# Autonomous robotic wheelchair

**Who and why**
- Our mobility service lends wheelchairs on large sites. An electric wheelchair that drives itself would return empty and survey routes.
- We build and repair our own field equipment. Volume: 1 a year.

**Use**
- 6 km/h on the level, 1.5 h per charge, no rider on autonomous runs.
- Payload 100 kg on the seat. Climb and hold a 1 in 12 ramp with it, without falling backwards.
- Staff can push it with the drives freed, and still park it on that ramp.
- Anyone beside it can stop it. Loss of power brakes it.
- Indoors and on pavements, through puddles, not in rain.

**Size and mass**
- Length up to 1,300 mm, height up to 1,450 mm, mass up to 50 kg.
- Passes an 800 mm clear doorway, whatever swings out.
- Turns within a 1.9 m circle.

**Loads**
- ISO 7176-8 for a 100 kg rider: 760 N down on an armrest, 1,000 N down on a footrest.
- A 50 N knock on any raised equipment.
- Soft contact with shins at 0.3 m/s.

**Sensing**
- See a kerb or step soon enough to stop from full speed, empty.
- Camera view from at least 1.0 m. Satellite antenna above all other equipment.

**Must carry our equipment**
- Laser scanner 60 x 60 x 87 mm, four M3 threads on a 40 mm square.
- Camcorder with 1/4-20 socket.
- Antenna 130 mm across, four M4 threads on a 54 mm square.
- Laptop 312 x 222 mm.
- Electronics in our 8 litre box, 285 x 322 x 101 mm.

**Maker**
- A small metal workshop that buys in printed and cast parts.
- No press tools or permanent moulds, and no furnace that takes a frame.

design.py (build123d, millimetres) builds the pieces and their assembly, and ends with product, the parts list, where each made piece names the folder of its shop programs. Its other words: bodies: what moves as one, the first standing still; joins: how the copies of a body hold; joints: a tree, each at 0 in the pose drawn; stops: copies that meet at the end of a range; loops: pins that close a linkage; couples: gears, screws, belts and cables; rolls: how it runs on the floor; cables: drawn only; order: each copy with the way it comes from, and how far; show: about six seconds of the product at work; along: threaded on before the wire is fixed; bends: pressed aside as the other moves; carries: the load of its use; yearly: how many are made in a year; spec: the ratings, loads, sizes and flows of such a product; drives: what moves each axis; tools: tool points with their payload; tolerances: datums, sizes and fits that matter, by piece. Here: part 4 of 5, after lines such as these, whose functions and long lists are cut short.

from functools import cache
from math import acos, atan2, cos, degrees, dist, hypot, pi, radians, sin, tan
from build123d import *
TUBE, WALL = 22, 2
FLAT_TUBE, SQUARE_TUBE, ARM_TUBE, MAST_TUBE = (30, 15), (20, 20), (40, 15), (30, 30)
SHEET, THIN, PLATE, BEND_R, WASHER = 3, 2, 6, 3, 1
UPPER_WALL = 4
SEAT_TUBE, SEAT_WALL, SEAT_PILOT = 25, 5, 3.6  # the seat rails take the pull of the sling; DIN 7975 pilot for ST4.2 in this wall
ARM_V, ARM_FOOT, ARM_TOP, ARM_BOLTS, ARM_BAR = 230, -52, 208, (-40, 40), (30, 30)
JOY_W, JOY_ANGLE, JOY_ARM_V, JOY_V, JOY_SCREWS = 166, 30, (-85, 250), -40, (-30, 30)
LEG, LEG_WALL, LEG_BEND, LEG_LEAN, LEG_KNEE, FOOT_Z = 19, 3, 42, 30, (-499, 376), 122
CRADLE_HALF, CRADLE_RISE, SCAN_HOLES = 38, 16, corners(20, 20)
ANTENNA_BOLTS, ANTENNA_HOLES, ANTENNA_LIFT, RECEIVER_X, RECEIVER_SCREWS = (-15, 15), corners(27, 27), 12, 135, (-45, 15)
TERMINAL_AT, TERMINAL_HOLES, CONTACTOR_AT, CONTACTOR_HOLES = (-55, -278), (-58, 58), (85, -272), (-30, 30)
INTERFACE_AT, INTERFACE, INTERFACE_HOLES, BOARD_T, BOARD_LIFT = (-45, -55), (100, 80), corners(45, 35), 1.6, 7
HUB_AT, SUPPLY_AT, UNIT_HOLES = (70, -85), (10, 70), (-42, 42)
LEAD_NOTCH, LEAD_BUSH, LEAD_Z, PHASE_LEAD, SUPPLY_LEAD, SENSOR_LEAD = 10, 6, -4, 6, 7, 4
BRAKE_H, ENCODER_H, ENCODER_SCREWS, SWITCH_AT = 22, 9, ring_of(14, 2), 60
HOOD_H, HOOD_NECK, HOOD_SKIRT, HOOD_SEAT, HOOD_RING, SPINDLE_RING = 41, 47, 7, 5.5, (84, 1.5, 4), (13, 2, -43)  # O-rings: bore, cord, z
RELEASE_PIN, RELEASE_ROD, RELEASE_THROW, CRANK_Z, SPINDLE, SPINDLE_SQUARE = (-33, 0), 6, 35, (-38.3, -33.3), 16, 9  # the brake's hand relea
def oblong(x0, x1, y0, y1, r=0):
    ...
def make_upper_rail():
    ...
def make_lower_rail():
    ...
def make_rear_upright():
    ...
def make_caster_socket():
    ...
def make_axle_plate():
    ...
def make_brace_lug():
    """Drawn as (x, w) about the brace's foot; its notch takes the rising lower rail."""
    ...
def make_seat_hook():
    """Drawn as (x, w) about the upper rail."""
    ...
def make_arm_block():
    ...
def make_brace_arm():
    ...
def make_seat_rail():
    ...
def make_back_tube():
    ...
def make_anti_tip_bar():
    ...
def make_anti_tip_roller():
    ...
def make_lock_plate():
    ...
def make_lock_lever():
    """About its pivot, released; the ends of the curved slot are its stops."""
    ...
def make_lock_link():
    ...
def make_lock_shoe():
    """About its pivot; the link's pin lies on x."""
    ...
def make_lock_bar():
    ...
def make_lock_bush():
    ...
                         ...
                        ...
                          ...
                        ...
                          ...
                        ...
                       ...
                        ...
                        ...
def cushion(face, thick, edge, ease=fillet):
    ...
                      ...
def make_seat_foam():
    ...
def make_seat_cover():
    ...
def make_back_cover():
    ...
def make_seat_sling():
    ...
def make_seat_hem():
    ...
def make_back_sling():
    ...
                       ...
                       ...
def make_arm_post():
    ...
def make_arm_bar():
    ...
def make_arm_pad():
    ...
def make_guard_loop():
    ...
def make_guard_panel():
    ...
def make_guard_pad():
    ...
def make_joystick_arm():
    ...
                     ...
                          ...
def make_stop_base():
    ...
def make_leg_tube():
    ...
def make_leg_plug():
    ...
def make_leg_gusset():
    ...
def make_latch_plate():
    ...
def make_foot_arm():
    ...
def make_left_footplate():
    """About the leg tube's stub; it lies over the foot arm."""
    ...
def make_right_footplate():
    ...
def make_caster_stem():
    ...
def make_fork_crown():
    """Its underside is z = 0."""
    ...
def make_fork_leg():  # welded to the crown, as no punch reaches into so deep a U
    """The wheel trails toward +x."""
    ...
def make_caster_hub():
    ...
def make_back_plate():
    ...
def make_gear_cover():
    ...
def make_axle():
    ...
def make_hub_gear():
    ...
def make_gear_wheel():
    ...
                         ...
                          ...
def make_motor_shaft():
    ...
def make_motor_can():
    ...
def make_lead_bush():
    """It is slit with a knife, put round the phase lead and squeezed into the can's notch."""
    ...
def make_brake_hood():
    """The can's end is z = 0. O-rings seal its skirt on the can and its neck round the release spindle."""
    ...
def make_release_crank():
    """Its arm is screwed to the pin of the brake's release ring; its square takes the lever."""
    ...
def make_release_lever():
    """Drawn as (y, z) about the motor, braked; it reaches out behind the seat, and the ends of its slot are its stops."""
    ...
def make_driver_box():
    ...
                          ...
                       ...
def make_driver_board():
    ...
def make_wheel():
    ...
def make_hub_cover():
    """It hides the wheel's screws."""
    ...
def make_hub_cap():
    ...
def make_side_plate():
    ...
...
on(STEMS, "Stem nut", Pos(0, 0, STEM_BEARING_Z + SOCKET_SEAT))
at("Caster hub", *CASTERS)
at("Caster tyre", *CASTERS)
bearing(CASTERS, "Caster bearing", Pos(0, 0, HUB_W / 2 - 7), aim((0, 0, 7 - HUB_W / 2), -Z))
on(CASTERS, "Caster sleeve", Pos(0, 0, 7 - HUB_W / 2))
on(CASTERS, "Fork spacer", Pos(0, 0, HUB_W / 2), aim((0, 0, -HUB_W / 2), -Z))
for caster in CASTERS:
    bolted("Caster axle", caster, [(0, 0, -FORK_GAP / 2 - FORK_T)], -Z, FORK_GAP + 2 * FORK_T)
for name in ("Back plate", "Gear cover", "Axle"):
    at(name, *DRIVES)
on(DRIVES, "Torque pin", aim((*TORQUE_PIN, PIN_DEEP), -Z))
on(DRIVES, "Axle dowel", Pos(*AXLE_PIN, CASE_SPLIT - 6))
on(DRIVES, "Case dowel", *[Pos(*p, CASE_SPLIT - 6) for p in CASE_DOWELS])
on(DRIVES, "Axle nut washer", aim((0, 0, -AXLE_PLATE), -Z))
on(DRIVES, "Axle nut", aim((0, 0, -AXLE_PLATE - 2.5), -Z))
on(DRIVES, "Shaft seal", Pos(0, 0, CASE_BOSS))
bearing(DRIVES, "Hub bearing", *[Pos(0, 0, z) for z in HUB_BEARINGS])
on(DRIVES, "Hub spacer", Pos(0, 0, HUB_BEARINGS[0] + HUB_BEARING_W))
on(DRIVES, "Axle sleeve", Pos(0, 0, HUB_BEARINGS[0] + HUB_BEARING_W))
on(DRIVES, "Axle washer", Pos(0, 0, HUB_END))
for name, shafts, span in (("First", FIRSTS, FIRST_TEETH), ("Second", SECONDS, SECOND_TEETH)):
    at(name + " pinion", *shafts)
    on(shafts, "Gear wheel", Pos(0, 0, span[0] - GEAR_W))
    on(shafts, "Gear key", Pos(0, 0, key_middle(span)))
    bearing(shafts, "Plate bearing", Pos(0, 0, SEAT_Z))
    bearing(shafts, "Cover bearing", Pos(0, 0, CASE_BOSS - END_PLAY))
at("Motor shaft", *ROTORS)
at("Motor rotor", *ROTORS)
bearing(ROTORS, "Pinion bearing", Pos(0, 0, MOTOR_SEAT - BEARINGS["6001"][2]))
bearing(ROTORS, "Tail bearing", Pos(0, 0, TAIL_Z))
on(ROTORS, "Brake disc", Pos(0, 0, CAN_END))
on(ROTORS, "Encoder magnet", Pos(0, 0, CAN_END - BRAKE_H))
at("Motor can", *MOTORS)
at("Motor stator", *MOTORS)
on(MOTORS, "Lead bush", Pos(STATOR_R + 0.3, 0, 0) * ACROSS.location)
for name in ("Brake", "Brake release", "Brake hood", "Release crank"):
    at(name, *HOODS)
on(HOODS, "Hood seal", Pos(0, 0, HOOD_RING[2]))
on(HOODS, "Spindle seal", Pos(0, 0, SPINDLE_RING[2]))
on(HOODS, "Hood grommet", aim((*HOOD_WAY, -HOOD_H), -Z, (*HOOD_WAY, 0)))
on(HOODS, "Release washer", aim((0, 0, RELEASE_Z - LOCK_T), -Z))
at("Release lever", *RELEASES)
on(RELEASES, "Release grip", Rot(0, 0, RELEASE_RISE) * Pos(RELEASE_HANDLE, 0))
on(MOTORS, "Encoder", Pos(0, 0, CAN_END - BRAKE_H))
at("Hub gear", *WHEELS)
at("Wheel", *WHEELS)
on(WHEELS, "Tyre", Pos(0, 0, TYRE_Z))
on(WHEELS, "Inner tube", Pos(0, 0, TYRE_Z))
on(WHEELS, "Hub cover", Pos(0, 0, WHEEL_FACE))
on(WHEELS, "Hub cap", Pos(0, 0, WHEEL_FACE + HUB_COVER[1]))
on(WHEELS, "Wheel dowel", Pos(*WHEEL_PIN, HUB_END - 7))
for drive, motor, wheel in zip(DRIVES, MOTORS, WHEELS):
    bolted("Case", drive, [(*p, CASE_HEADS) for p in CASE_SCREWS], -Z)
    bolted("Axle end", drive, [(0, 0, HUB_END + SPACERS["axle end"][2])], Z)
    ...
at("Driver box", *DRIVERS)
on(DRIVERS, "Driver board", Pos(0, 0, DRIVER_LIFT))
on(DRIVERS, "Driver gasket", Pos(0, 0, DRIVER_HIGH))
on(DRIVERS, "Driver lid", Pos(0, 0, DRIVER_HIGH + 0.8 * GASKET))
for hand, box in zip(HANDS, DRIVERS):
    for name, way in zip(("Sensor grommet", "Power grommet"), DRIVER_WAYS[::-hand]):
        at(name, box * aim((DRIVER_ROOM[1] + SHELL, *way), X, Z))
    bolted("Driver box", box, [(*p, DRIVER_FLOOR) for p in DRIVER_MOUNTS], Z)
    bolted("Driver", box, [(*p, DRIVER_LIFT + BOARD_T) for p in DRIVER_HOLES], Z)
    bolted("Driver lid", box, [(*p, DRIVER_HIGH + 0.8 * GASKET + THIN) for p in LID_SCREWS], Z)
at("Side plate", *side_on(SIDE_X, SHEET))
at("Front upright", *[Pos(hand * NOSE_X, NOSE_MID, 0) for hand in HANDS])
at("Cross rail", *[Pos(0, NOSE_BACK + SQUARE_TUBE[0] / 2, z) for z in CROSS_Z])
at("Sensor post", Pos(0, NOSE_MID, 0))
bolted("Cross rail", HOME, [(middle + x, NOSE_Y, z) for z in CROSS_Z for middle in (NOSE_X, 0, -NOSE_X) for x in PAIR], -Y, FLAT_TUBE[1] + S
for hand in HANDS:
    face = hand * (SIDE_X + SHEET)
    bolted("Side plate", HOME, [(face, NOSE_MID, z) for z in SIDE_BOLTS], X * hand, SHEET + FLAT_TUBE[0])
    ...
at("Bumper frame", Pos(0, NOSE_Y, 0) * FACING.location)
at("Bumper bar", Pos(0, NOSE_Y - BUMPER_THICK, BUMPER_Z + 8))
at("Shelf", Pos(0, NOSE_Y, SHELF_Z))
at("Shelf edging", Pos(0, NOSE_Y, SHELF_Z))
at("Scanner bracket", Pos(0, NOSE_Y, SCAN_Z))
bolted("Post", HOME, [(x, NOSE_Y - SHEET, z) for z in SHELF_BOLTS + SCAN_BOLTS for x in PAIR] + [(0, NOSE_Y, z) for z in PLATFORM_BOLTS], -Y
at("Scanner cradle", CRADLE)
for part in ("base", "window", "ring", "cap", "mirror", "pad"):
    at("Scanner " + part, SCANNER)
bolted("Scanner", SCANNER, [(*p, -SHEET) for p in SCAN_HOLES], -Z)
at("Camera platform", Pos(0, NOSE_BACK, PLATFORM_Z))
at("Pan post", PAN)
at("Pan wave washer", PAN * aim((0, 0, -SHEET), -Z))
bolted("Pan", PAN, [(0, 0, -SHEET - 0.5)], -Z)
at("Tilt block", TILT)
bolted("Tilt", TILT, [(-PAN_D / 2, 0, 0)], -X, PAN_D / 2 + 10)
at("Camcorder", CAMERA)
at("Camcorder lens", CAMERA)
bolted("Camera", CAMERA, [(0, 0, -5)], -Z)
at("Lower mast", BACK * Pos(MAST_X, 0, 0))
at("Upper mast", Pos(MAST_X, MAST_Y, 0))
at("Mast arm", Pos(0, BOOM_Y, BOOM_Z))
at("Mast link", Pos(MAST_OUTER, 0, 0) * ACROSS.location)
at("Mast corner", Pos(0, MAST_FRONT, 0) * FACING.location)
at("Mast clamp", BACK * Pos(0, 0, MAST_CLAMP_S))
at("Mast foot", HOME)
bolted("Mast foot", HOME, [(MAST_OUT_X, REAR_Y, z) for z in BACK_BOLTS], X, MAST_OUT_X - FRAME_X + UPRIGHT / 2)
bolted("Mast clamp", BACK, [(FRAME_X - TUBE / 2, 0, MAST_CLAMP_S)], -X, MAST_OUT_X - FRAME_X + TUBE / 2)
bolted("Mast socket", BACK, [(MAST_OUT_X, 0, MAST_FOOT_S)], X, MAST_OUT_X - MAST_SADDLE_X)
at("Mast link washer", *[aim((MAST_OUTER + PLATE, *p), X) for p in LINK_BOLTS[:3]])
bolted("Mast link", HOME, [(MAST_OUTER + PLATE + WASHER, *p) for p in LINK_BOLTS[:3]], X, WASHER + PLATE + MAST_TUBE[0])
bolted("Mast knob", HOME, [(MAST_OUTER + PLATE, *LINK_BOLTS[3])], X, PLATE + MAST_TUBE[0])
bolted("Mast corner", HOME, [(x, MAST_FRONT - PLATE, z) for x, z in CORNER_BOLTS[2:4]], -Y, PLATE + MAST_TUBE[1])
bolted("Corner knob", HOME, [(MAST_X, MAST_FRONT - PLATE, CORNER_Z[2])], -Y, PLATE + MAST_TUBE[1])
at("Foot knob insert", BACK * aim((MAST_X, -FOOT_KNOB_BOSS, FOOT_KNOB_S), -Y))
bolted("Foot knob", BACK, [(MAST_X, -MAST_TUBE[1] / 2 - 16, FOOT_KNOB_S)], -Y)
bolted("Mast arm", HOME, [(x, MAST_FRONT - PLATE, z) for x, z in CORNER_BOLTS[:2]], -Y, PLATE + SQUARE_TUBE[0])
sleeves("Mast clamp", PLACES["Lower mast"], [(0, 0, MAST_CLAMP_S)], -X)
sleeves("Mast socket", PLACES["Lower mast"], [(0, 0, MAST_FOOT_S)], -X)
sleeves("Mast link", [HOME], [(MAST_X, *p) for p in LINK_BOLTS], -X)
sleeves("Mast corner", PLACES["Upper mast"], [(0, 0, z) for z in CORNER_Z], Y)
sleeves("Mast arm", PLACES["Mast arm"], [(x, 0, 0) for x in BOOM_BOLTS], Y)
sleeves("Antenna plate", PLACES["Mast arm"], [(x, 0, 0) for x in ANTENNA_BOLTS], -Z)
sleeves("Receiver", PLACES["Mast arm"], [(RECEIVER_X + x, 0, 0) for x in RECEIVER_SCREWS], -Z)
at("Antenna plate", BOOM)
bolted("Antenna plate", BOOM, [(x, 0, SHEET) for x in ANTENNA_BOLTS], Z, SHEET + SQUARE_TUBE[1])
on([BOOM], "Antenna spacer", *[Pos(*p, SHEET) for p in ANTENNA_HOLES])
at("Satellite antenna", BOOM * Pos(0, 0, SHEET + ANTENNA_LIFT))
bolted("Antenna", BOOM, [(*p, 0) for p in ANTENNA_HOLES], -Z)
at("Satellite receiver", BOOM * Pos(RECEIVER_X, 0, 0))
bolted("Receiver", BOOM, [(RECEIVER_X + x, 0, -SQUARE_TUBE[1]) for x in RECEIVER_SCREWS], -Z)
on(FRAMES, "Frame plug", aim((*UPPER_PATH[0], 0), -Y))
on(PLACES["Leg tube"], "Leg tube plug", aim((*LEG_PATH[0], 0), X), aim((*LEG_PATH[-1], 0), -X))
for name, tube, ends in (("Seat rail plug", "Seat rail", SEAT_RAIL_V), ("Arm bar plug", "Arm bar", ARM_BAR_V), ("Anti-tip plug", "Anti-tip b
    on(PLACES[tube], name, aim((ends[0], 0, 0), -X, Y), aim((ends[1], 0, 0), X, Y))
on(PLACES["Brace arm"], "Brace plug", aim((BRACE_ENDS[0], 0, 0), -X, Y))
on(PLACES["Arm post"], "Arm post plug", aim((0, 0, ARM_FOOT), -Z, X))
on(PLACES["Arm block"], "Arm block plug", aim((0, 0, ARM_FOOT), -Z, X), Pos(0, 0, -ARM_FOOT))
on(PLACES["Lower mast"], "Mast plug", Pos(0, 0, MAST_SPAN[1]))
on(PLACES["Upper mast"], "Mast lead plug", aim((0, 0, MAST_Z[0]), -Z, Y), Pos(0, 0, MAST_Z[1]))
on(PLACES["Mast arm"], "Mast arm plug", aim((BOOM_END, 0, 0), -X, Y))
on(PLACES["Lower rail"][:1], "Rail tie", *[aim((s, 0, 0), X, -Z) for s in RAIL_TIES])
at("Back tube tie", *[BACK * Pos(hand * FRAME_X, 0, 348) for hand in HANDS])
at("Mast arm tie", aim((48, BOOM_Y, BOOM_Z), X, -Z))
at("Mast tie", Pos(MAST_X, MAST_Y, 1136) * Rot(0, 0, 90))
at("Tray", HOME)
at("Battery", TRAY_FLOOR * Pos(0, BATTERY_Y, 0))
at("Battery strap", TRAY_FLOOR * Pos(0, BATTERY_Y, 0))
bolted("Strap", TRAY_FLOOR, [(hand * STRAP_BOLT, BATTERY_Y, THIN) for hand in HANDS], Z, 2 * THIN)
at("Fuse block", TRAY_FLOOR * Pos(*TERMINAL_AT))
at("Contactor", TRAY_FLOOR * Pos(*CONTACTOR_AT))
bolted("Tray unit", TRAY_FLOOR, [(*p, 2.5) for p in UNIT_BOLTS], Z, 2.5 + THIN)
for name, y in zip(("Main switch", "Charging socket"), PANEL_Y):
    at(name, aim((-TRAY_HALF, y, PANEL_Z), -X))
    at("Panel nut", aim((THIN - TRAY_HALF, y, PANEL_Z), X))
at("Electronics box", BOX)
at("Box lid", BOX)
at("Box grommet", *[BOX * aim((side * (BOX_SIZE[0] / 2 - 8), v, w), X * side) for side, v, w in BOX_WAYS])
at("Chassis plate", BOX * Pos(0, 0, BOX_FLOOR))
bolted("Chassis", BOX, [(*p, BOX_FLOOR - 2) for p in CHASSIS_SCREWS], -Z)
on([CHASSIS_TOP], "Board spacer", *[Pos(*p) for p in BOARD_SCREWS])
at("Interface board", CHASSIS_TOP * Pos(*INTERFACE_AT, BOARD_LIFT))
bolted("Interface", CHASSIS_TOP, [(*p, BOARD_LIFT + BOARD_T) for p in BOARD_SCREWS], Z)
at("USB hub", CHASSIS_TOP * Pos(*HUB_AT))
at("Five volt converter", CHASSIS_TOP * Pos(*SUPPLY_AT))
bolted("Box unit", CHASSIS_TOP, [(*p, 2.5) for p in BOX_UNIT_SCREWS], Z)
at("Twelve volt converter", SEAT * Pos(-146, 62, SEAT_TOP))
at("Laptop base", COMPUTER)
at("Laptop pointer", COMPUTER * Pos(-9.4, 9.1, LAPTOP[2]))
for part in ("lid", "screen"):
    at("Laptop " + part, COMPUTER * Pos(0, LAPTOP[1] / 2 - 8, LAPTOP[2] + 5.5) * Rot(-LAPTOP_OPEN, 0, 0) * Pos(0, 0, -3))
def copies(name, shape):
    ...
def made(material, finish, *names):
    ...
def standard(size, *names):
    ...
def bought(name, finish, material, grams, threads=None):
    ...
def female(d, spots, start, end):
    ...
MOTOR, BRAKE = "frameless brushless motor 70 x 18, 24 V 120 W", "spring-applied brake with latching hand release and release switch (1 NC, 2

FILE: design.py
ENCODER, SCANNER_NAME = "magnetic encoder with commutation outputs, 5 V", "laser scanner Hokuyo UTM-30LX with mirror motor and encoder, 12 V 8 W"
CAMCORDER, JOYSTICK = "camcorder with its own battery", "wheelchair joystick controller, 5 V"
STORAGE_BOX, COMPUTER_NAME = "storage box with snap lid, 8 litres", "laptop computer, 13 inch, with its own battery"
PIECES = {
    **made("aluminium 6061-T6", "#d5d8dc paint", "Upper rail", "Lower rail", "Rear upright", "Caster socket", "Axle plate", "Brace lug", "Seat hook", "Arm block", "Back tube"),
    **made("aluminium 6061-T6", "black paint", "Brace arm", "Seat rail", "Anti-tip bar", "Arm post", "Arm bar", "Guard loop", "Joystick arm", "Lower mast", "Upper mast", "Mast arm", "Mast link", "Mast corner"),
    **made("structural steel S355", "#3a3c40 paint", "Camera platform"),
    **made("structural steel S355", "zinc steel", "Shelf", "Scanner bracket"),
    **made("aluminium 6061-T6", "aluminium", "Brace spacer", "Socket spacer", "Stem sleeve", "Caster sleeve", "Fork spacer", "Hub spacer", "Axle sleeve", "Front upright", "Cross rail", "Sensor post", "Pan post", "Tilt block"),
    **made("aluminium 5052-H32", "aluminium", "Seat strip", "Back strip", "Side plate", "Scanner cradle", "Antenna plate", "Tray", "Battery strap", "Chassis plate", "Release lever", "Driver lid"),
    **made("aluminium 6061-T6", "#3a3c40 paint", "Back plate", "Gear cover", "Motor can"),
    **made("aluminium A356", "#c9ccd1 paint", "Wheel"),
    **made("aluminium 6061-T6", "#202124 paint", "Hub cap"),
    **made("acetal (POM)", "black plastic", "Anti-tip roller", "Caster hub"),
    **made("free-cutting steel 11SMnPb30", "zinc steel", "Roller bush", "Axle washer", "Lock bush"),
    **made("alloy steel 42CrMo4", "zinc steel", "Caster stem"),
    **made("alloy steel 42CrMo4", "steel", "Axle", "Hub gear", "Gear wheel", "First pinion", "Second pinion", "Motor shaft"),
    **made("structural steel S355", "black paint", "Fork crown", "Fork leg", "Leg tube", "Leg plug", "Leg gusset", "Foot arm"),
    **made("mild steel S235", "zinc steel", "Lock plate", "Lock lever", "Lock link", "Lock shoe", "Lock bar", "Latch plate"),
    **made("fabric", "#1b2559 fabric", "Seat sling", "Seat hem", "Back sling", "Seat cover", "Back cover"),
    **made("rubber", "black rubber", "Lead bush", "Driver gasket"),
    **made("foam", "#d8d2b8 foam", "Seat foam", "Back foam"),
    **made("foam", "white foam", "Bumper frame", "Bumper bar"),
    **made("foam", "#b4b0a6 foam", "Shelf edging", "Scanner pad"),
    **made("ABS", "#141a33 plastic", "Guard panel"),
    **made("felt", "#1b2559 felt", "Guard pad"),
    **made("PA12", "black plastic", "Arm pad", "Left footplate", "Right footplate", "Brake hood", "Release crank", "Driver box", "Mast clamp", "Mast foot"),
    **made("PA12", "#c9ccd1 paint", "Hub cover"),
    **made("PA12", "#cfd0d2 plastic", "Stop box", "Left stop box", "Stop base"),
    **made("FR4", "green", "Driver board", "Interface board"),
    **standard("ISO7380 M6x35", "Brace foot screw", "Back tube screw"),
    **standard("ISO7380 M6x55", "Brace pivot screw"),
    **standard("ISO7380 M6x40", "Arm post screw"),
    **standard("ISO7380 M6x45", "Roller screw"),
    **standard("ISO4762 M6x80", "Mast foot screw"),
    **standard("ISO4017 M6x80", "Mast clamp screw"),
    **standard("ISO7380 M6x12", "Pan screw"),
    **standard("ISO7380 M6x10", "Latch screw"),
    **standard("ISO4762 M5x6", "Lock stop screw"),
    **standard("ISO7040 M6", "Brace foot nut", "Back tube nut", "Brace pivot nut", "Arm post nut", "Roller nut", "Mast foot nut", "Mast clamp nut"),
    **standard("ISO7380 M5x45", "Cross rail screw", "Mast link screw", "Mast corner screw"),
    **standard("ISO7380 M5x40", "Side plate screw"),
    **standard("ISO7380 M5x35", "Tilt screw", "Mast arm screw"),
    **standard("ISO7380 M5x30", "Lock plate screw", "Antenna plate screw"),
    **standard("ISO7380 M5x25", "Anti-tip screw", "Post screw", "Joystick arm screw", "Receiver screw"),
    **standard("ISO7380 M5x12", "Lock pivot screw", "Footplate screw", "Leg clamp screw", "Tray clamp screw", "Strap screw"),
    **standard("ISO4762 M5x55", "Mast socket screw"),
    **standard("ISO7040 M5", "Cross rail nut", "Side plate nut", "Mast link nut", "Mast corner nut", "Mast knob nut", "Corner knob nut", "Mast arm nut", "Antenna plate nut", "Post nut", "Joystick arm nut", "Leg clamp nut", "Tray clamp nut", "Strap nut", "Mast socket nut"),

    **standard("DIN466 M5", "Tilt nut"),
    **standard("ISO7380 M4x8", "Joystick screw"),
    **standard("ISO7380 M4x6", "Chassis screw", "Latch plate screw"),
    **standard("ISO7380 M4x12", "Tray unit screw", "Pitch screw", "Driver box screw"),
    **standard("ISO7380 M4x20", "Antenna screw"),
    **standard("ISO4762 M4x12", "Case screw"),
    **standard("ISO7380 M4x16", "Wheel screw"),
    **standard("ISO7380 M3x10", "Hub cap screw", "Crank screw"),
    **standard("ISO10511 M4", "Tray unit nut", "Pitch nut"),
    **standard("ISO4762 M3x8", "Encoder screw", "Scanner screw"),
    **standard("ISO4762 M3x10", "Motor screw", "Hood screw", "Adapter screw"),
    **standard("ISO4762 M3x12", "Interface screw"),
    **standard("ISO4762 M3x30", "Brake screw"),
    **standard("ISO4762 M3x6", "Box unit screw"),
    **standard("TAPPING 4.2x16", "Seat sling screw", "Back sling screw"),
    **standard("TAPPING 4.2x13", "Arm pad screw", "Release screw"),
    **standard("TAPPING 2.9x9.5", "Guard screw", "Stop box screw", "Driver lid screw"),
    **standard("TAPPING 2.9x6.5", "Driver screw"),
    **standard("ISO7380 M8x65", "Caster axle screw"),
    **standard("ISO7040 M8", "Caster axle nut"),
    **standard("ISO7380 M8x16", "Axle end screw"),
    **standard("ISO7040 M12", "Axle nut", "Stem nut", "Fork nut"),
    **standard("ISO7089 M12", "Axle nut washer"),
    **standard("ISO7089 M6", "Roller washer"),
    **standard("DIN137 M4", "Pitch wave washer"),
    **standard("DIN137 M6", "Pan wave washer"),
    **standard("DIN137 M8", "Lock wave washer"),
    **standard("ISO7089 M5", "Mast link washer"),
    **standard("ISO2338 8x16", "Torque pin"),
    **standard("ISO2338 4x12", "Case dowel", "Wheel dowel", "Axle dowel"),
    **standard("ORING 84x1.5", "Hood seal"),
    **standard("ORING 13x2", "Spindle seal"),
    **standard("INSERT M6x8", "Foot knob insert"),
    "Stem bearing inner ring": {"bought": "BEARING 6001"},
    "Stem bearing outer ring": {"bought": "BEARING 6001"},
    "Caster bearing inner ring": {"bought": "BEARING 608"},
    "Caster bearing outer ring": {"bought": "BEARING 608"},
    "Hub bearing inner ring": {"bought": "BEARING 6202"},
    "Hub bearing outer ring": {"bought": "BEARING 6202"},
    "Plate bearing inner ring": {"bought": "BEARING 608"},
    "Plate bearing outer ring": {"bought": "BEARING 608"},
    "Cover bearing inner ring": {"bought": "BEARING 608"},
    "Cover bearing outer ring": {"bought": "BEARING 608"},
    "Pinion bearing inner ring": {"bought": "BEARING 6001"},
    "Pinion bearing outer ring": {"bought": "BEARING 6001"},
    "Tail bearing inner ring": {"bought": "BEARING 608"},
    "Tail bearing outer ring": {"bought": "BEARING 608"},
    "Leg clamp": {**bought("P-clip for 19 mm tube, band 22 x 0.8, two holes", "steel", "stainless spring steel 301", 20), "flexible": True},
    "Tray clamp": bought("pipe clip for 22 mm tube, one lug, two holes", "zinc steel", "steel DC01", 30),
    "Lock plate washer": bought("saddle washer M5 for 22 mm tube", "aluminium", "aluminium", 0.8),
    "Frame plug": bought("ribbed plug for 22 x 4 tube", "black plastic", "TPE", 2),
    "Seat rail plug": bought("ribbed plug for 25 x 5 tube", "black plastic", "TPE", 2),
    "Leg tube plug": bought("ribbed plug for 19 x 3 tube", "black plastic", "TPE", 1.5),
    "Arm bar plug": bought("ribbed plug for 30 x 30 x 2 tube", "black plastic", "TPE", 4),
    "Anti-tip plug": bought("ribbed plug for 30 x 15 x 2 tube", "black plastic", "TPE", 2),
    "Mast plug": bought("ribbed plug for 30 x 30 x 2 tube", "black plastic", "TPE", 4),
    "Mast lead plug": bought("ribbed plug for 30 x 30 x 2 tube, with a way for a lead of 4", "black plastic", "TPE", 4),
    "Arm post plug": bought("ribbed plug for 40 x 15 x 2 tube", "black plastic", "TPE", 3),
    "Arm block plug": bought("ribbed plug for 40 x 15 x 2 tube", "black plastic", "TPE", 3),
    "Mast arm plug": bought("ribbed plug for 20 x 20 x 2 tube", "black plastic", "TPE", 2),
    "Brace plug": bought("ribbed plug for 20 x 20 x 2 tube", "black plastic", "TPE", 2),
    "Gear key": bought("parallel key DIN 6885 A 4 x 4 x 8", "steel", "steel C45", 1),
    "Shaft seal": bought("radial shaft seal 52 x 62 x 7", "black rubber", "rubber NBR", 8),
    "Motor stator": bought(MOTOR, "copper", "electrical steel M270-35A", 330),
    "Motor rotor": bought(MOTOR, "steel", "steel", 120),
    "Brake": bought(BRAKE, "zinc steel", "steel", 290, female(3, ENCODER_SCREWS, -BRAKE_H, 7 - BRAKE_H)),
    "Brake release": bought(BRAKE, "zinc steel", "steel", 14, female(3, [RELEASE_PIN], CRANK_Z[1], CRANK_Z[1] + 9)),
    "Hood grommet": bought("split grommet 20 x 2.5 for two leads of 4", "black rubber", "rubber EPDM", 3),
    "Sensor grommet": bought("split grommet 20 x 2.5 for two leads of 4", "black rubber", "rubber EPDM", 3),
    "Power grommet": bought("split grommet 20 x 2.5 for leads of 6 and 7", "black rubber", "rubber EPDM", 2),
    "Release washer": bought("large washer ISO 7093, 4.3 x 12 x 1", "zinc steel", "steel", 0.8),
    "Release grip": bought("lever grip for 16 x 5 flat bar", "#c0281e rubber", "rubber", 6),
    "Socket circlip": {**bought("circlip DIN 472, 28 x 1.2", "blackened steel", "spring steel", 1.8), "flexible": True},
    "Reflector": bought("self-adhesive reflector 26 x 12", "#f4d414 plastic", "acrylic", 0.6),
    **{name: bought("cable tie 3.6 wide", "white plastic", "PA6", 0.6) for name in ("Rail tie", "Back tube tie", "Mast arm tie", "Mast tie")},
    "Brake disc": bought(BRAKE, "dark grey plastic", "steel", 25),
    "Encoder": bought(ENCODER, "black plastic", "PBT-GF30", 10),
    "Encoder magnet": bought(ENCODER, "steel", "steel", 7),
    "Tyre": bought("pneumatic tyre 16 x 1.75, ETRTO 47-305", "#c4c4c0 rubber", "rubber NR", 480),
    "Inner tube": bought("inner tube 47-305 with Schrader valve bent 45 degrees", "black rubber", "rubber", 110),
    "Caster tyre": bought("solid caster tyre 7 x 1.25", "#b9b9b6 rubber", "rubber", 230),
    "Push grip": bought("handle grip for 22 mm tube", "#3a3a3c rubber", "rubber", 45),
    "Lock grip": bought("lever grip for 16 x 5 flat bar", "black rubber", "rubber", 6),
    "Scanner base": bought(SCANNER_NAME, "black plastic", "PC", 130, female(3, SCAN_HOLES, 0, 6)),
    "Scanner window": bought(SCANNER_NAME, "#0b0b10 plastic", "PC", 12),
    "Scanner ring": bought(SCANNER_NAME, "#f07010 plastic", "PC", 10),
    "Scanner cap": bought(SCANNER_NAME, "#9a9ca0 paint", "aluminium", 40),
    "Scanner mirror": bought(SCANNER_NAME, "chrome", "PC", 18),
    "Camcorder": bought(CAMCORDER, "#d9dade paint", "ABS", 370, [{"male": False, "d": 6.35, "pitch": 1.27, "from": [0, 0, 0], "to": [0, 0, 6]}]),
    "Camcorder lens": bought(CAMCORDER, "#08080c plastic", "glass", 10),
    "Camera screw": bought("knurled camera screw 1/4-20 x 10", "steel", "stainless steel 304", 9, [{"male": True, "d": 6.35, "pitch": 1.27, "from": [0, 0, 0], "to": [0, 0, -10]}]),
    "Mast knob screw": bought("star knob M5 x 45", "black plastic", "PA6", 24, [{"male": True, "d": 5, "pitch": 0.8, "from": [0, 0, 0], "to": [0, 0, -45]}]),
    "Corner knob screw": bought("knurled knob M5 x 45", "black plastic", "PA6", 20, [{"male": True, "d": 5, "pitch": 0.8, "from": [0, 0, 0], "to": [0, 0, -45]}]),
    "Foot knob screw": bought("star knob M6 x 16", "black plastic", "PA6", 18, [{"male": True, "d": 6, "pitch": 1, "from": [0, 0, 0], "to": [0, 0, -16]}]),
    "Satellite antenna": bought("GNSS antenna, 130 across", "white plastic", "ASA", 550, female(4, ANTENNA_HOLES, 0, 8)),
    "Antenna spacer": bought("spacer 4.3 x 8 x 12", "steel", "stainless steel 304", 3),
    "Satellite receiver": bought("GNSS receiver with heading sensor, cased, USB 5 V 1 W", "#e6f1ee plastic", "PC", 260, female(5, [(x, 0) for x in RECEIVER_SCREWS], 0, 8)),
    "Joystick case": bought(JOYSTICK, "#5f7fa8 plastic", "ABS", 300, female(4, [(0, v) for v in JOY_SCREWS], 0, 8)),
    "Joystick knob": bought(JOYSTICK, "black plastic", "PA6", 20),
    "Joystick adapter": bought("USB analogue input module, 5 V", "#2f8f4a plastic", "FR4", 18),
    "Attendant control": bought("attendant control with handle clamp, 5 V", "#8fa3c2 plastic", "ABS", 180),
    "Emergency stop button": bought("emergency stop button, 16 mm, latching, 1 NC, 24 V 3 A", "#e01818 plastic", "PA6", 18, [{"male": True, "d": 16, "pitch": 1, "from": [0, 0, 0], "to": [0, 0, -10]}]),
    "Start button": bought("push button, 16 mm, 1 NO, 24 V 1 A", "#9fd89a plastic", "PA6", 10, [{"male": True, "d": 16, "pitch": 1, "from": [0, 0, 0], "to": [0, 0, -10]}]),
    "Main switch": bought("main switch, 16 mm, latching, 24 V 20 A", "steel", "stainless steel 304", 20, [{"male": True, "d": 16, "pitch": 1, "from": [0, 0, 0], "to": [0, 0, -10]}]),
    "Charging socket": bought("charging socket, 16 mm, 4 pins, 30 V 5 A", "chrome", "zinc", 14, [{"male": True, "d": 16, "pitch": 1, "from": [0, 0, 0], "to": [0, 0, -10]}]),
    "Button nut": bought("ring nut M16 x 1", "black plastic", "PA6", 1, [{"male": False, "d": 16, "pitch": 1, "from": [0, 0, 0], "to": [0, 0, 4]}]),
    "Panel nut": bought("ring nut M16 x 1", "black plastic", "PA6", 1, [{"male": False, "d": 16, "pitch": 1, "from": [0, 0, 0], "to": [0, 0, 4]}]),
    "Battery": bought("LiFePO4 battery pack 25.6 V 9.9 Ah, 8 x 3 cells 26650, with thermistor and protection", "#25272b plastic", "ABS", 2500),
    "Fuse block": bought("fuse and terminal block, 6 fuses and 12 terminals, 32 V 30 A", "#d8c030 plastic", "PA6", 120),
    "Contactor": bought("contactor with auxiliary contact (1 NO), 24 V coil 2 W, 40 A", "black plastic", "PBT-GF30", 180),
    "Electronics box": bought(STORAGE_BOX, "clear", "PP", 380),
    "Box lid": bought(STORAGE_BOX, "#eef1f6 plastic", "PP", 170),
    "Box grommet": bought("cable grommet 18 x 22 x 2", "black rubber", "rubber EPDM", 3),
    "Board spacer": bought("spacer 3.2 x 6 x 7", "brass", "brass C360", 1),
    "USB hub": bought("USB hub, 7 ports, 5 V 2 W", "white plastic", "ABS", 90),
    "Five volt converter": bought("DC converter 24 V to 5 V 3 A", "aluminium", "aluminium", 130),
    "Twelve volt converter": bought("DC converter 24 V to 12 V 4 A", "#c8c6c0 paint", "aluminium", 380),
    "Laptop base": bought(COMPUTER_NAME, "#2b2b2e plastic", "ABS", 1700),
    "Laptop lid": bought(COMPUTER_NAME, "#333336 plastic", "ABS", 380),
    "Laptop screen": bought(COMPUTER_NAME, "#101012 plastic", "glass", 220),
    "Laptop pointer": bought(COMPUTER_NAME, "#e01818 plastic", "ABS", 0.2),
    "Brace foot sleeve": bought("spacer 6.4 x 10 x 18", "zinc steel", "steel", 7),
    "Brace pivot sleeve": bought("spacer 6.4 x 10 x 18", "zinc steel", "steel", 7),
    "Anti-tip sleeve": bought("spacer 5.3 x 8 x 13", "zinc steel", "steel", 3),
    "Roller sleeve": bought("spacer 6.4 x 10 x 13", "zinc steel", "steel", 5),
    "Arm post sleeve": bought("spacer 6.4 x 10 x 13", "zinc steel", "steel", 5),
    "Arm block sleeve": bought("spacer 6.4 x 10 x 13", "zinc steel", "steel", 5),
    "Joystick arm sleeve": bought("spacer 5.3 x 8 x 13", "zinc steel", "steel", 3),
    "Mast clamp sleeve": bought("spacer 6.4 x 10 x 28", "zinc steel", "steel", 10),
    "Mast socket sleeve": bought("spacer 5.3 x 8 x 28", "zinc steel", "steel", 6),
    "Mast link sleeve": bought("spacer 5.3 x 8 x 28", "zinc steel", "steel", 6),
    "Mast corner sleeve": bought("spacer 5.3 x 8 x 28", "zinc steel", "steel", 6),
    "Mast arm sleeve": bought("spacer 5.3 x 8 x 18", "zinc steel", "steel", 4),
    "Antenna plate sleeve": bought("spacer 5.3 x 8 x 18", "zinc steel", "steel", 4),
    "Receiver sleeve": bought("spacer 5.3 x 8 x 18", "zinc steel", "steel", 4),
}

if __name__ == "__main__":
    assembly = Compound(children=[
        *copies("Upper rail", make_upper_rail()),  # Upper rail
        *copies("Lower rail", make_lower_rail()),  # Lower rail
        *copies("Rear upright", make_rear_upright()),  # Rear upright
        *copies("Caster socket", make_caster_socket()),  # Caster socket
        *copies("Axle plate", make_axle_plate()),  # Axle plate
        *copies("Brace lug", make_brace_lug()),  # Brace lug
        *copies("Seat hook", make_seat_hook()),  # Seat hook
        *copies("Arm block", make_arm_block()),  # Arm block
        *copies("Back tube", make_back_tube()),  # Back tube
        *copies("Brace arm", make_brace_arm()),  # Brace arm
        *copies("Seat rail", make_seat_rail()),  # Seat rail
        *copies("Anti-tip bar", make_anti_tip_bar()),  # Anti-tip bar
        *copies("Arm post", make_arm_post()),  # Arm post
        *copies("Arm bar", make_arm_bar()),  # Arm bar
        *copies("Guard loop", make_guard_loop()),  # Guard loop
        *copies("Joystick arm", make_joystick_arm()),  # Joystick arm
        *copies("Leg tube", make_leg_tube()),  # Leg tube
        *copies("Leg plug", make_leg_plug()),  # Leg plug
        *copies("Leg gusset", make_leg_gusset()),  # Leg gusset
        *copies("Foot arm", make_foot_arm()),  # Foot arm
        *copies("Latch plate", make_latch_plate()),  # Latch plate
        *copies("Lower mast", make_lower_mast()),  # Lower mast
        *copies("Upper mast", make_upper_mast()),  # Upper mast
        *copies("Mast arm", make_mast_arm()),  # Mast arm
        *copies("Camera platform", make_camera_platform()),  # Camera platform
        *copies("Mast link", make_mast_link()),  # Mast link
        *copies("Mast corner", make_mast_corner()),  # Mast corner
        *copies("Shelf", make_shelf()),  # Shelf
        *copies("Scanner bracket", make_scanner_bracket()),  # Scanner bracket
        *copies("Brace spacer", make_brace_spacer()),  # Brace spacer
        *copies("Socket spacer", make_socket_spacer()),  # Socket spacer
        *copies("Stem sleeve", make_stem_sleeve()),  # Stem sleeve
        *copies("Caster sleeve", make_caster_sleeve()),  # Caster sleeve
        *copies("Fork spacer", make_fork_spacer()),  # Fork spacer
        *copies("Hub spacer", make_hub_spacer()),  # Hub spacer
        *copies("Axle sleeve", make_axle_sleeve()),  # Axle sleeve
        *copies("Front upright", make_front_upright()),  # Front upright
        *copies("Cross rail", make_cross_rail()),  # Cross rail
        *copies("Sensor post", make_sensor_post()),  # Sensor post
        *copies("Pan post", make_pan_post()),  # Pan post
        *copies("Tilt block", make_tilt_block()),  # Tilt block
        *copies("Seat strip", make_seat_strip()),  # Seat strip
        *copies("Back strip", make_back_strip()),  # Back strip
        *copies("Side plate", make_side_plate()),  # Side plate
        *copies("Scanner cradle", make_scanner_cradle()),  # Scanner cradle
        *copies("Antenna plate", make_antenna_plate()),  # Antenna plate
        *copies("Tray", make_tray()),  # Tray
        *copies("Battery strap", make_battery_strap()),  # Battery strap
        *copies("Chassis plate", make_chassis_plate()),  # Chassis plate
        *copies("Back plate", make_back_plate()),  # Back plate
        *copies("Gear cover", make_gear_cover()),  # Gear cover
        *copies("Motor can", make_motor_can()),  # Motor can
        *copies("Wheel", make_wheel()),  # Wheel
        *copies("Hub cap", make_hub_cap()),  # Hub cap
        *copies("Hub cover", make_hub_cover()),  # Hub cover
        *copies("Anti-tip roller", make_anti_tip_roller()),  # Anti-tip roller
        *copies("Caster hub", make_caster_hub()),  # Caster hub
        *copies("Roller bush", make_roller_bush()),  # Roller bush
        *copies("Axle washer", make_axle_washer()),  # Axle washer
        *copies("Lock bush", make_lock_bush()),  # Lock bush
        *copies("Caster stem", make_caster_stem()),  # Caster stem
        *copies("Axle", make_axle()),  # Axle
        *copies("Hub gear", make_hub_gear()),  # Hub gear
        *copies("Gear wheel", make_gear_wheel()),  # Gear wheel
        *copies("First pinion", make_first_pinion()),  # First pinion
        *copies("Second pinion", make_second_pinion()),  # Second pinion
        *copies("Motor shaft", make_motor_shaft()),  # Motor shaft
        *copies("Fork crown", make_fork_crown()),  # Fork crown
        *copies("Fork leg", make_fork_leg()),  # Fork leg
        *copies("Lock lever", make_lock_lever()),  # Lock lever
        *copies("Lock link", make_lock_link()),  # Lock link
        *copies("Lock shoe", make_lock_shoe()),  # Lock shoe
        *copies("Lock bar", make_lock_bar()),  # Lock bar
        *copies("Lock plate", make_lock_plate()),  # Lock plate
        *copies("Seat sling", make_seat_sling()),  # Seat sling
        *copies("Seat hem", make_seat_hem()),  # Seat hem
        *copies("Back sling", make_back_sling()),  # Back sling
        *copies("Seat cover", make_seat_cover()),  # Seat cover
        *copies("Back cover", make_back_cover()),  # Back cover
        *copies("Seat foam", make_seat_foam()),  # Seat foam
        *copies("Back foam", make_back_foam()),  # Back foam
        *copies("Bumper frame", make_bumper_frame()),  # Bumper frame
        *copies("Bumper bar", make_bumper_bar()),  # Bumper bar
        *copies("Shelf edging", make_shelf_edging()),  # Shelf edging
        *copies("Scanner pad", make_scanner_pad()),  # Scanner pad
        *copies("Guard panel", make_guard_panel()),  # Guard panel
        *copies("Guard pad", make_guard_pad()),  # Guard pad
        *copies("Arm pad", make_arm_pad()),  # Arm pad
        *copies("Left footplate", make_left_footplate()),  # Left footplate
        *copies("Right footplate", make_right_footplate()),  # Right footplate
        *copies("Brake hood", make_brake_hood()),  # Brake hood
        *copies("Release crank", make_release_crank()),  # Release crank
        *copies("Release lever", make_release_lever()),  # Release lever
        *copies("Lead bush", make_lead_bush()),  # Lead bush
        *copies("Driver box", make_driver_box()),  # Driver box
        *copies("Driver gasket", make_driver_gasket()),  # Driver gasket
        *copies("Driver lid", make_driver_lid()),  # Driver lid
        *copies("Mast clamp", make_mast_clamp()),  # Mast clamp
        *copies("Mast foot", make_mast_foot()),  # Mast foot
        *copies("Stop box", make_stop_box()),  # Stop box
        *copies("Left stop box", make_left_stop_box()),  # Left stop box
        *copies("Stop base", make_stop_base()),  # Stop base
        *copies("Driver board", make_driver_board()),  # Driver board
        *copies("Interface board", make_interface_board()),  # Interface board
        *copies("Brace foot screw", screw("ISO7380", 6, 35)),  # Brace foot screw
        *copies("Back tube screw", screw("ISO7380", 6, 35)),  # Back tube screw
        *copies("Brace pivot screw", screw("ISO7380", 6, 55)),  # Brace pivot screw
        *copies("Anti-tip screw", screw("ISO7380", 5, 25)),  # Anti-tip screw
        *copies("Arm post screw", screw("ISO7380", 6, 40)),  # Arm post screw
        *copies("Roller screw", screw("ISO7380", 6, 45)),  # Roller screw
        *copies("Mast foot screw", screw("ISO4762", 6, 80)),  # Mast foot screw
        *copies("Mast clamp screw", screw("ISO4017", 6, 80)),  # Mast clamp screw
        *copies("Pan screw", screw("ISO7380", 6, 12)),  # Pan screw
        *copies("Lock pivot screw", screw("ISO7380", 5, 12)),  # Lock pivot screw
        *copies("Lock stop screw", screw("ISO4762", 5, 6)),  # Lock stop screw
        *copies("Brace foot nut", nut(6)),  # Brace foot nut
        *copies("Back tube nut", nut(6)),  # Back tube nut
        *copies("Brace pivot nut", nut(6)),  # Brace pivot nut
        *copies("Arm post nut", nut(6)),  # Arm post nut
        *copies("Roller nut", nut(6)),  # Roller nut
        *copies("Mast foot nut", nut(6)),  # Mast foot nut
        *copies("Mast clamp nut", nut(6)),  # Mast clamp nut
        *copies("Cross rail screw", screw("ISO7380", 5, 45)),  # Cross rail screw
        *copies("Mast link screw", screw("ISO7380", 5, 45)),  # Mast link screw
        *copies("Mast corner screw", screw("ISO7380", 5, 45)),  # Mast corner screw
        *copies("Side plate screw", screw("ISO7380", 5, 40)),  # Side plate screw
        *copies("Footplate screw", screw("ISO7380", 5, 12)),  # Footplate screw
        *copies("Tilt screw", screw("ISO7380", 5, 35)),  # Tilt screw
        *copies("Mast arm screw", screw("ISO7380", 5, 35)),  # Mast arm screw
        *copies("Lock plate screw", screw("ISO7380", 5, 30)),  # Lock plate screw
        *copies("Antenna plate screw", screw("ISO7380", 5, 30)),  # Antenna plate screw
        *copies("Post screw", screw("ISO7380", 5, 25)),  # Post screw
        *copies("Joystick arm screw", screw("ISO7380", 5, 25)),  # Joystick arm screw
        *copies("Receiver screw", screw("ISO7380", 5, 25)),  # Receiver screw
        *copies("Leg clamp screw", screw("ISO7380", 5, 12)),  # Leg clamp screw
        *copies("Tray clamp screw", screw("ISO7380", 5, 12)),  # Tray clamp screw
        *copies("Strap screw", screw("ISO7380", 5, 12)),  # Strap screw
        *copies("Latch screw", screw("ISO7380", 6, 10)),  # Latch screw
        *copies("Mast socket screw", screw("ISO4762", 5, 55)),  # Mast socket screw
        *copies("Cross rail nut", nut(5)),  # Cross rail nut
        *copies("Side plate nut", nut(5)),  # Side plate nut
        *copies("Mast link nut", nut(5)),  # Mast link nut
        *copies("Mast corner nut", nut(5)),  # Mast corner nut
        *copies("Mast knob nut", nut(5)),  # Mast knob nut
        *copies("Corner knob nut", nut(5)),  # Corner knob nut
        *copies("Mast arm nut", nut(5)),  # Mast arm nut
        *copies("Antenna plate nut", nut(5)),  # Antenna plate nut
        *copies("Post nut", nut(5)),  # Post nut
        *copies("Joystick arm nut", nut(5)),  # Joystick arm nut
        *copies("Leg clamp nut", nut(5)),  # Leg clamp nut
        *copies("Tray clamp nut", nut(5)),  # Tray clamp nut
        *copies("Strap nut", nut(5)),  # Strap nut
        *copies("Mast socket nut", nut(5)),  # Mast socket nut
        *copies("Tilt nut", make_knurled_nut()),  # Tilt nut
        *copies("Joystick screw", screw("ISO7380", 4, 8)),  # Joystick screw
        *copies("Chassis screw", screw("ISO7380", 4, 6)),  # Chassis screw
        *copies("Latch plate screw", screw("ISO7380", 4, 6)),  # Latch plate screw
        *copies("Driver box screw", screw("ISO7380", 4, 12)),  # Driver box screw
        *copies("Hub cap screw", screw("ISO7380", 3, 10)),  # Hub cap screw
        *copies("Crank screw", screw("ISO7380", 3, 10)),  # Crank screw
        *copies("Tray unit screw", screw("ISO7380", 4, 12)),  # Tray unit screw
        *copies("Pitch screw", screw("ISO7380", 4, 12)),  # Pitch screw
        *copies("Antenna screw", screw("ISO7380", 4, 20)),  # Antenna screw
        *copies("Case screw", screw("ISO4762", 4, 12)),  # Case screw
        *copies("Wheel screw", screw("ISO7380", 4, 16)),  # Wheel screw
        *copies("Tray unit nut", nut(4)),  # Tray unit nut
        *copies("Pitch nut", nut(4)),  # Pitch nut
        *copies("Driver screw", screw("TAPPING", 2.9, 6.5)),  # Driver screw
        *copies("Encoder screw", screw("ISO4762", 3, 8)),  # Encoder screw
        *copies("Scanner screw", screw("ISO4762", 3, 8)),  # Scanner screw
        *copies("Motor screw", screw("ISO4762", 3, 10)),  # Motor screw
        *copies("Hood screw", screw("ISO4762", 3, 10)),  # Hood screw
        *copies("Adapter screw", screw("ISO4762", 3, 10)),  # Adapter screw
        *copies("Interface screw", screw("ISO4762", 3, 12)),  # Interface screw
        *copies("Brake screw", screw("ISO4762", 3, 30)),  # Brake screw
        *copies("Box unit screw", screw("ISO4762", 3, 6)),  # Box unit screw
        *copies("Seat sling screw", screw("TAPPING", 4.2, 16)),  # Seat sling screw
        *copies("Back sling screw", screw("TAPPING", 4.2, 16)),  # Back sling screw
        *copies("Arm pad screw", screw("TAPPING", 4.2, 13)),  # Arm pad screw
        *copies("Guard screw", screw("TAPPING", 2.9, 9.5)),  # Guard screw
        *copies("Stop box screw", screw("TAPPING", 2.9, 9.5)),  # Stop box screw
        *copies("Driver lid screw", screw("TAPPING", 2.9, 9.5)),  # Driver lid screw
        *copies("Release screw", screw("TAPPING", 4.2, 13)),  # Release screw
        *copies("Caster axle screw", screw("ISO7380", 8, 65)),  # Caster axle screw
        *copies("Caster axle nut", nut(8)),  # Caster axle nut
        *copies("Axle end screw", screw("ISO7380", 8, 16)),  # Axle end screw
        *copies("Axle nut", nut(12)),  # Axle nut
        *copies("Stem nut", nut(12)),  # Stem nut
        *copies("Fork nut", nut(12)),  # Fork nut
        *copies("Axle nut washer", collar(13, 24, 2.5)),  # Axle nut washer
        *copies("Roller washer", collar(6.4, 12, 1.6)),  # Roller washer
        *copies("Pitch wave washer", collar(4.3, 9, 0.5)),  # Pitch wave washer
        *copies("Pan wave washer", collar(6.4, 12, 0.5)),  # Pan wave washer
        *copies("Lock wave washer", collar(8.4, 16, 0.5)),  # Lock wave washer
        *copies("Lock plate washer", make_saddle_washer()),  # Lock plate washer
        *copies("Mast link washer", collar(5.3, 10, 1)),  # Mast link washer
        *copies("Torque pin", dowel(8, 16)),  # Torque pin
        *copies("Case dowel", dowel(4, 12)),  # Case dowel
        *copies("Wheel dowel", dowel(4, 12)),  # Wheel dowel
        *copies("Axle dowel", dowel(4, 12)),  # Axle dowel
        *copies("Hood seal", o_ring(*HOOD_RING[:2])),  # Hood seal
        *copies("Spindle seal", o_ring(*SPINDLE_RING[:2])),  # Spindle seal
        *copies("Foot knob insert", collar(6, 7, -8)),  # Foot knob insert
        *copies("Stem bearing inner ring", inner_ring("6001")),  # Stem bearing inner ring
        *copies("Stem bearing outer ring", outer_ring("6001")),  # Stem bearing outer ring
        *copies("Caster bearing inner ring", inner_ring("608")),  # Caster bearing inner ring
        *copies("Caster bearing outer ring", outer_ring("608")),  # Caster bearing outer ring
        *copies("Hub bearing inner ring", inner_ring("6202")),  # Hub bearing inner ring
        *copies("Hub bearing outer ring", outer_ring("6202")),  # Hub bearing outer ring
        *copies("Plate bearing inner ring", inner_ring("608")),  # Plate bearing inner ring
        *copies("Plate bearing outer ring", outer_ring("608")),  # Plate bearing outer ring
        *copies("Cover bearing inner ring", inner_ring("608")),  # Cover bearing inner ring
        *copies("Cover bearing outer ring", outer_ring("608")),  # Cover bearing outer ring
        *copies("Pinion bearing inner ring", inner_ring("6001")),  # Pinion bearing inner ring
        *copies("Pinion bearing outer ring", outer_ring("6001")),  # Pinion bearing outer ring
        *copies("Tail bearing inner ring", inner_ring("608")),  # Tail bearing inner ring
        *copies("Tail bearing outer ring", outer_ring("608")),  # Tail bearing outer ring
        *copies("Leg clamp", p_clip(LEG)),  # Leg clamp
        *copies("Tray clamp", saddle_clamp(TUBE)),  # Tray clamp
        *copies("Frame plug", tube_plug((TUBE, TUBE), round_=True, wall=UPPER_WALL)),  # Frame plug
        *copies("Seat rail plug", tube_plug((SEAT_TUBE, SEAT_TUBE), round_=True, wall=SEAT_WALL)),  # Seat rail plug
        *copies("Leg tube plug", tube_plug((LEG, LEG), round_=True, wall=LEG_WALL)),  # Leg tube plug
        *copies("Arm bar plug", tube_plug(ARM_BAR)),  # Arm bar plug
        *copies("Anti-tip plug", tube_plug(FLAT_TUBE)),  # Anti-tip plug
        *copies("Mast plug", tube_plug(MAST_TUBE)),  # Mast plug
        *copies("Mast lead plug", make_mast_lead_plug()),  # Mast lead plug
        *copies("Arm post plug", tube_plug(ARM_TUBE)),  # Arm post plug
        *copies("Arm block plug", tube_plug(ARM_TUBE)),  # Arm block plug
        *copies("Mast arm plug", tube_plug(SQUARE_TUBE)),  # Mast arm plug
        *copies("Brace plug", tube_plug(SQUARE_TUBE)),  # Brace plug
        *copies("Gear key", make_key()),  # Gear key
        *copies("Shaft seal", make_shaft_seal()),  # Shaft seal
        *copies("Motor stator", make_stator()),  # Motor stator
        *copies("Motor rotor", make_rotor()),  # Motor rotor
        *copies("Brake", make_brake()),  # Brake
        *copies("Brake release", make_brake_release()),  # Brake release
        *copies("Hood grommet", split_grommet(SENSOR_LEAD, SENSOR_LEAD)),  # Hood grommet
        *copies("Sensor grommet", split_grommet(SENSOR_LEAD, SENSOR_LEAD)),  # Sensor grommet
        *copies("Power grommet", split_grommet(PHASE_LEAD, SUPPLY_LEAD)),  # Power grommet
        *copies("Release washer", collar(4.3, 12, WASHER)),  # Release washer
        *copies("Release grip", make_lock_grip()),  # Release grip
        *copies("Socket circlip", make_circlip()),  # Socket circlip
        *copies("Reflector", cushion(oblong(-13, 13, -6, 6, 5.5), THIN, 1)),  # Reflector
        *copies("Rail tie", make_rail_tie()),  # Rail tie
        *copies("Back tube tie", cable_tie(Face(Wire.make_circle(TUBE / 2)), TUBE / 2)),  # Back tube tie
        *copies("Mast arm tie", square_tie(SQUARE_TUBE)),  # Mast arm tie
        *copies("Mast tie", square_tie(MAST_TUBE)),  # Mast tie
        *copies("Brake disc", make_brake_disc()),  # Brake disc
        *copies("Encoder", make_encoder()),  # Encoder
        *copies("Encoder magnet", make_encoder_magnet()),  # Encoder magnet
        *copies("Tyre", make_tyre()),  # Tyre
        *copies("Inner tube", make_inner_tube()),  # Inner tube
        *copies("Caster tyre", make_caster_tyre()),  # Caster tyre
        *copies("Push grip", make_grip()),  # Push grip
        *copies("Lock grip", make_lock_grip()),  # Lock grip
        *copies("Scanner base", make_scanner_base()),  # Scanner base
        *copies("Scanner window", make_scanner_window()),  # Scanner window
        *copies("Scanner ring", make_scanner_ring()),  # Scanner ring
        *copies("Scanner cap", make_scanner_cap()),  # Scanner cap
        *copies("Scanner mirror", make_scanner_mirror()),  # Scanner mirror
        *copies("Camcorder", make_camcorder()),  # Camcorder
        *copies("Camcorder lens", make_camcorder_lens()),  # Camcorder lens
        *copies("Camera screw", thumb_screw(6.35, 10, 15, 8, 12)),  # Camera screw
        *copies("Mast knob screw", thumb_screw(5, 45, 42, 22, 6)),  # Mast knob screw
        *copies("Corner knob screw", thumb_screw(5, 45, 34, 16, 18)),  # Corner knob screw
        *copies("Foot knob screw", thumb_screw(6, 16, 36, 16, 6)),  # Foot knob screw
        *copies("Satellite antenna", make_antenna()),  # Satellite antenna
        *copies("Antenna spacer", collar(4.3, 8, ANTENNA_LIFT)),  # Antenna spacer
        *copies("Satellite receiver", make_receiver()),  # Satellite receiver
        *copies("Joystick case", make_joystick_case()),  # Joystick case
        *copies("Joystick knob", make_joystick_knob()),  # Joystick knob
        *copies("Joystick adapter", make_adapter_board()),  # Joystick adapter
        *copies("Attendant control", make_attendant_control()),  # Attendant control
        *copies("Emergency stop button", panel_button(24, 13)),  # Emergency stop button
        *copies("Start button", panel_button(19, 5)),  # Start button
        *copies("Main switch", panel_button(19, 4)),  # Main switch
        *copies("Charging socket", make_charging_socket()),  # Charging socket
        *copies("Button nut", collar(16, 20, 4)),  # Button nut
        *copies("Panel nut", collar(16, 20, 4)),  # Panel nut
        *copies("Battery", make_battery()),  # Battery
        *copies("Fuse block", make_terminal_block()),  # Fuse block
        *copies("Contactor", flanged_unit(44, 40, 48, CONTACTOR_HOLES, 4)),  # Contactor
        *copies("Electronics box", make_storage_box()),  # Electronics box
        *copies("Box lid", make_storage_lid()),  # Box lid
        *copies("Box grommet", make_grommet()),  # Box grommet
        *copies("Board spacer", collar(3.2, 6, BOARD_LIFT)),  # Board spacer
        *copies("USB hub", flanged_unit(68, 44, 24, UNIT_HOLES, 3)),  # USB hub
        *copies("Five volt converter", flanged_unit(68, 52, 28, UNIT_HOLES, 3)),  # Five volt converter
        *copies("Twelve volt converter", make_converter()),  # Twelve volt converter
        *copies("Laptop base", make_laptop_base()),  # Laptop base
        *copies("Laptop lid", make_laptop_lid()),  # Laptop lid
        *copies("Laptop screen", make_laptop_screen()),  # Laptop screen
        *copies("Laptop pointer", make_laptop_pointer()),  # Laptop pointer
        *copies("Brace foot sleeve", tube_sleeve("Brace foot")),  # Brace foot sleeve
        *copies("Brace pivot sleeve", tube_sleeve("Brace pivot")),  # Brace pivot sleeve
        *copies("Anti-tip sleeve", tube_sleeve("Anti-tip")),  # Anti-tip sleeve
        *copies("Roller sleeve", tube_sleeve("Roller")),  # Roller sleeve
        *copies("Arm post sleeve", tube_sleeve("Arm post")),  # Arm post sleeve
        *copies("Arm block sleeve", tube_sleeve("Arm block")),  # Arm block sleeve
        *copies("Joystick arm sleeve", tube_sleeve("Joystick arm")),  # Joystick arm sleeve
        *copies("Mast clamp sleeve", tube_sleeve("Mast clamp")),  # Mast clamp sleeve
        *copies("Mast socket sleeve", tube_sleeve("Mast socket")),  # Mast socket sleeve
        *copies("Mast link sleeve", tube_sleeve("Mast link")),  # Mast link sleeve
        *copies("Mast corner sleeve", tube_sleeve("Mast corner")),  # Mast corner sleeve
        *copies("Mast arm sleeve", tube_sleeve("Mast arm")),  # Mast arm sleeve
        *copies("Antenna plate sleeve", tube_sleeve("Antenna plate")),  # Antenna plate sleeve
        *copies("Receiver sleeve", tube_sleeve("Receiver")),  # Receiver sleeve
    ])

def each(*names):
    return [f"{name}-{k + 1}" for name in names for k in range(len(PLACES[name]))]


def half(hand, *names):
    """The copies on the left or on the right."""
    return [c for name in names for c, place in zip(each(name), PLACES[name]) if place.position.X * hand > 0]


def rings(hand, name, ring, k=None):
    found = half(hand, f"{name} bearing {ring} ring")
    return found if k is None else [found[k]]


def both_rings(hand, name, k=0):
    return rings(hand, name, "inner", k) + rings(hand, name, "outer", k)


def way_of(frame, local=Z):
    return (frame * Pos(local)).position - frame.position


def point(frame, *local):
    return [round(v, 3) for v in (frame * Pos(*local)).position]


def put(things, way=None, travel=60):
    return {"put": things, **({"from": [round(v, 5) for v in way], "travel": travel} if way is not None else {})}


def fasten(name, travel, hand=0):
    """The screws of that name, each from the side of its head, and then their nuts."""
    return plug(name + " screw", hand, travel) + (plug(name + " nut", hand, 16) if name + " nut" in PLACES else [])


def sleeve(name, hand=0):
    return plug(name + " sleeve", hand, SLEEVED[name][1])


def plug(name, hand=0, travel=15):
    """Copies that each go in along their own axis."""
    ways = {}
    for c, place in zip(each(name), PLACES[name]):
        if not hand or place.position.X * hand > 0:
            ways.setdefault(tuple(round(v, 5) for v in way_of(place)), []).append(c)
    return [put(some, way, travel) for way, some in ways.items()]


def group(name, *steps):
    return {"group": name, "steps": list(steps)}


UP, ALONG, BEHIND, LEANING = way_of(SEAT), way_of(SEAT, Y), way_of(BACK, Y), way_of(BACK)
BODIES, JOINS, JOINTS, LOOPS, STOPS, COUPLES, MOTOR_DRIVES = {"frame": []}, [], [], [], [], [], []
FRAME_STEPS, LOCK_STEPS, CASTER_STEPS, LEG_STEPS, ARM_STEPS, DRIVE_STEPS = [], [], [], [], [], []


def hinge(name, parent, body, frame, members, local=Z, **more):
    BODIES[body] = members
    JOINTS.append({"name": name, "type": "hinge", "on": parent, "moves": body, "at": point(frame, 0, 0, 0), "axis": [round(v, 6) for v in way_of(frame, local)], **more})


def join(kind, these, those):
    JOINS.extend([a, b, kind] for a in these for b in those)
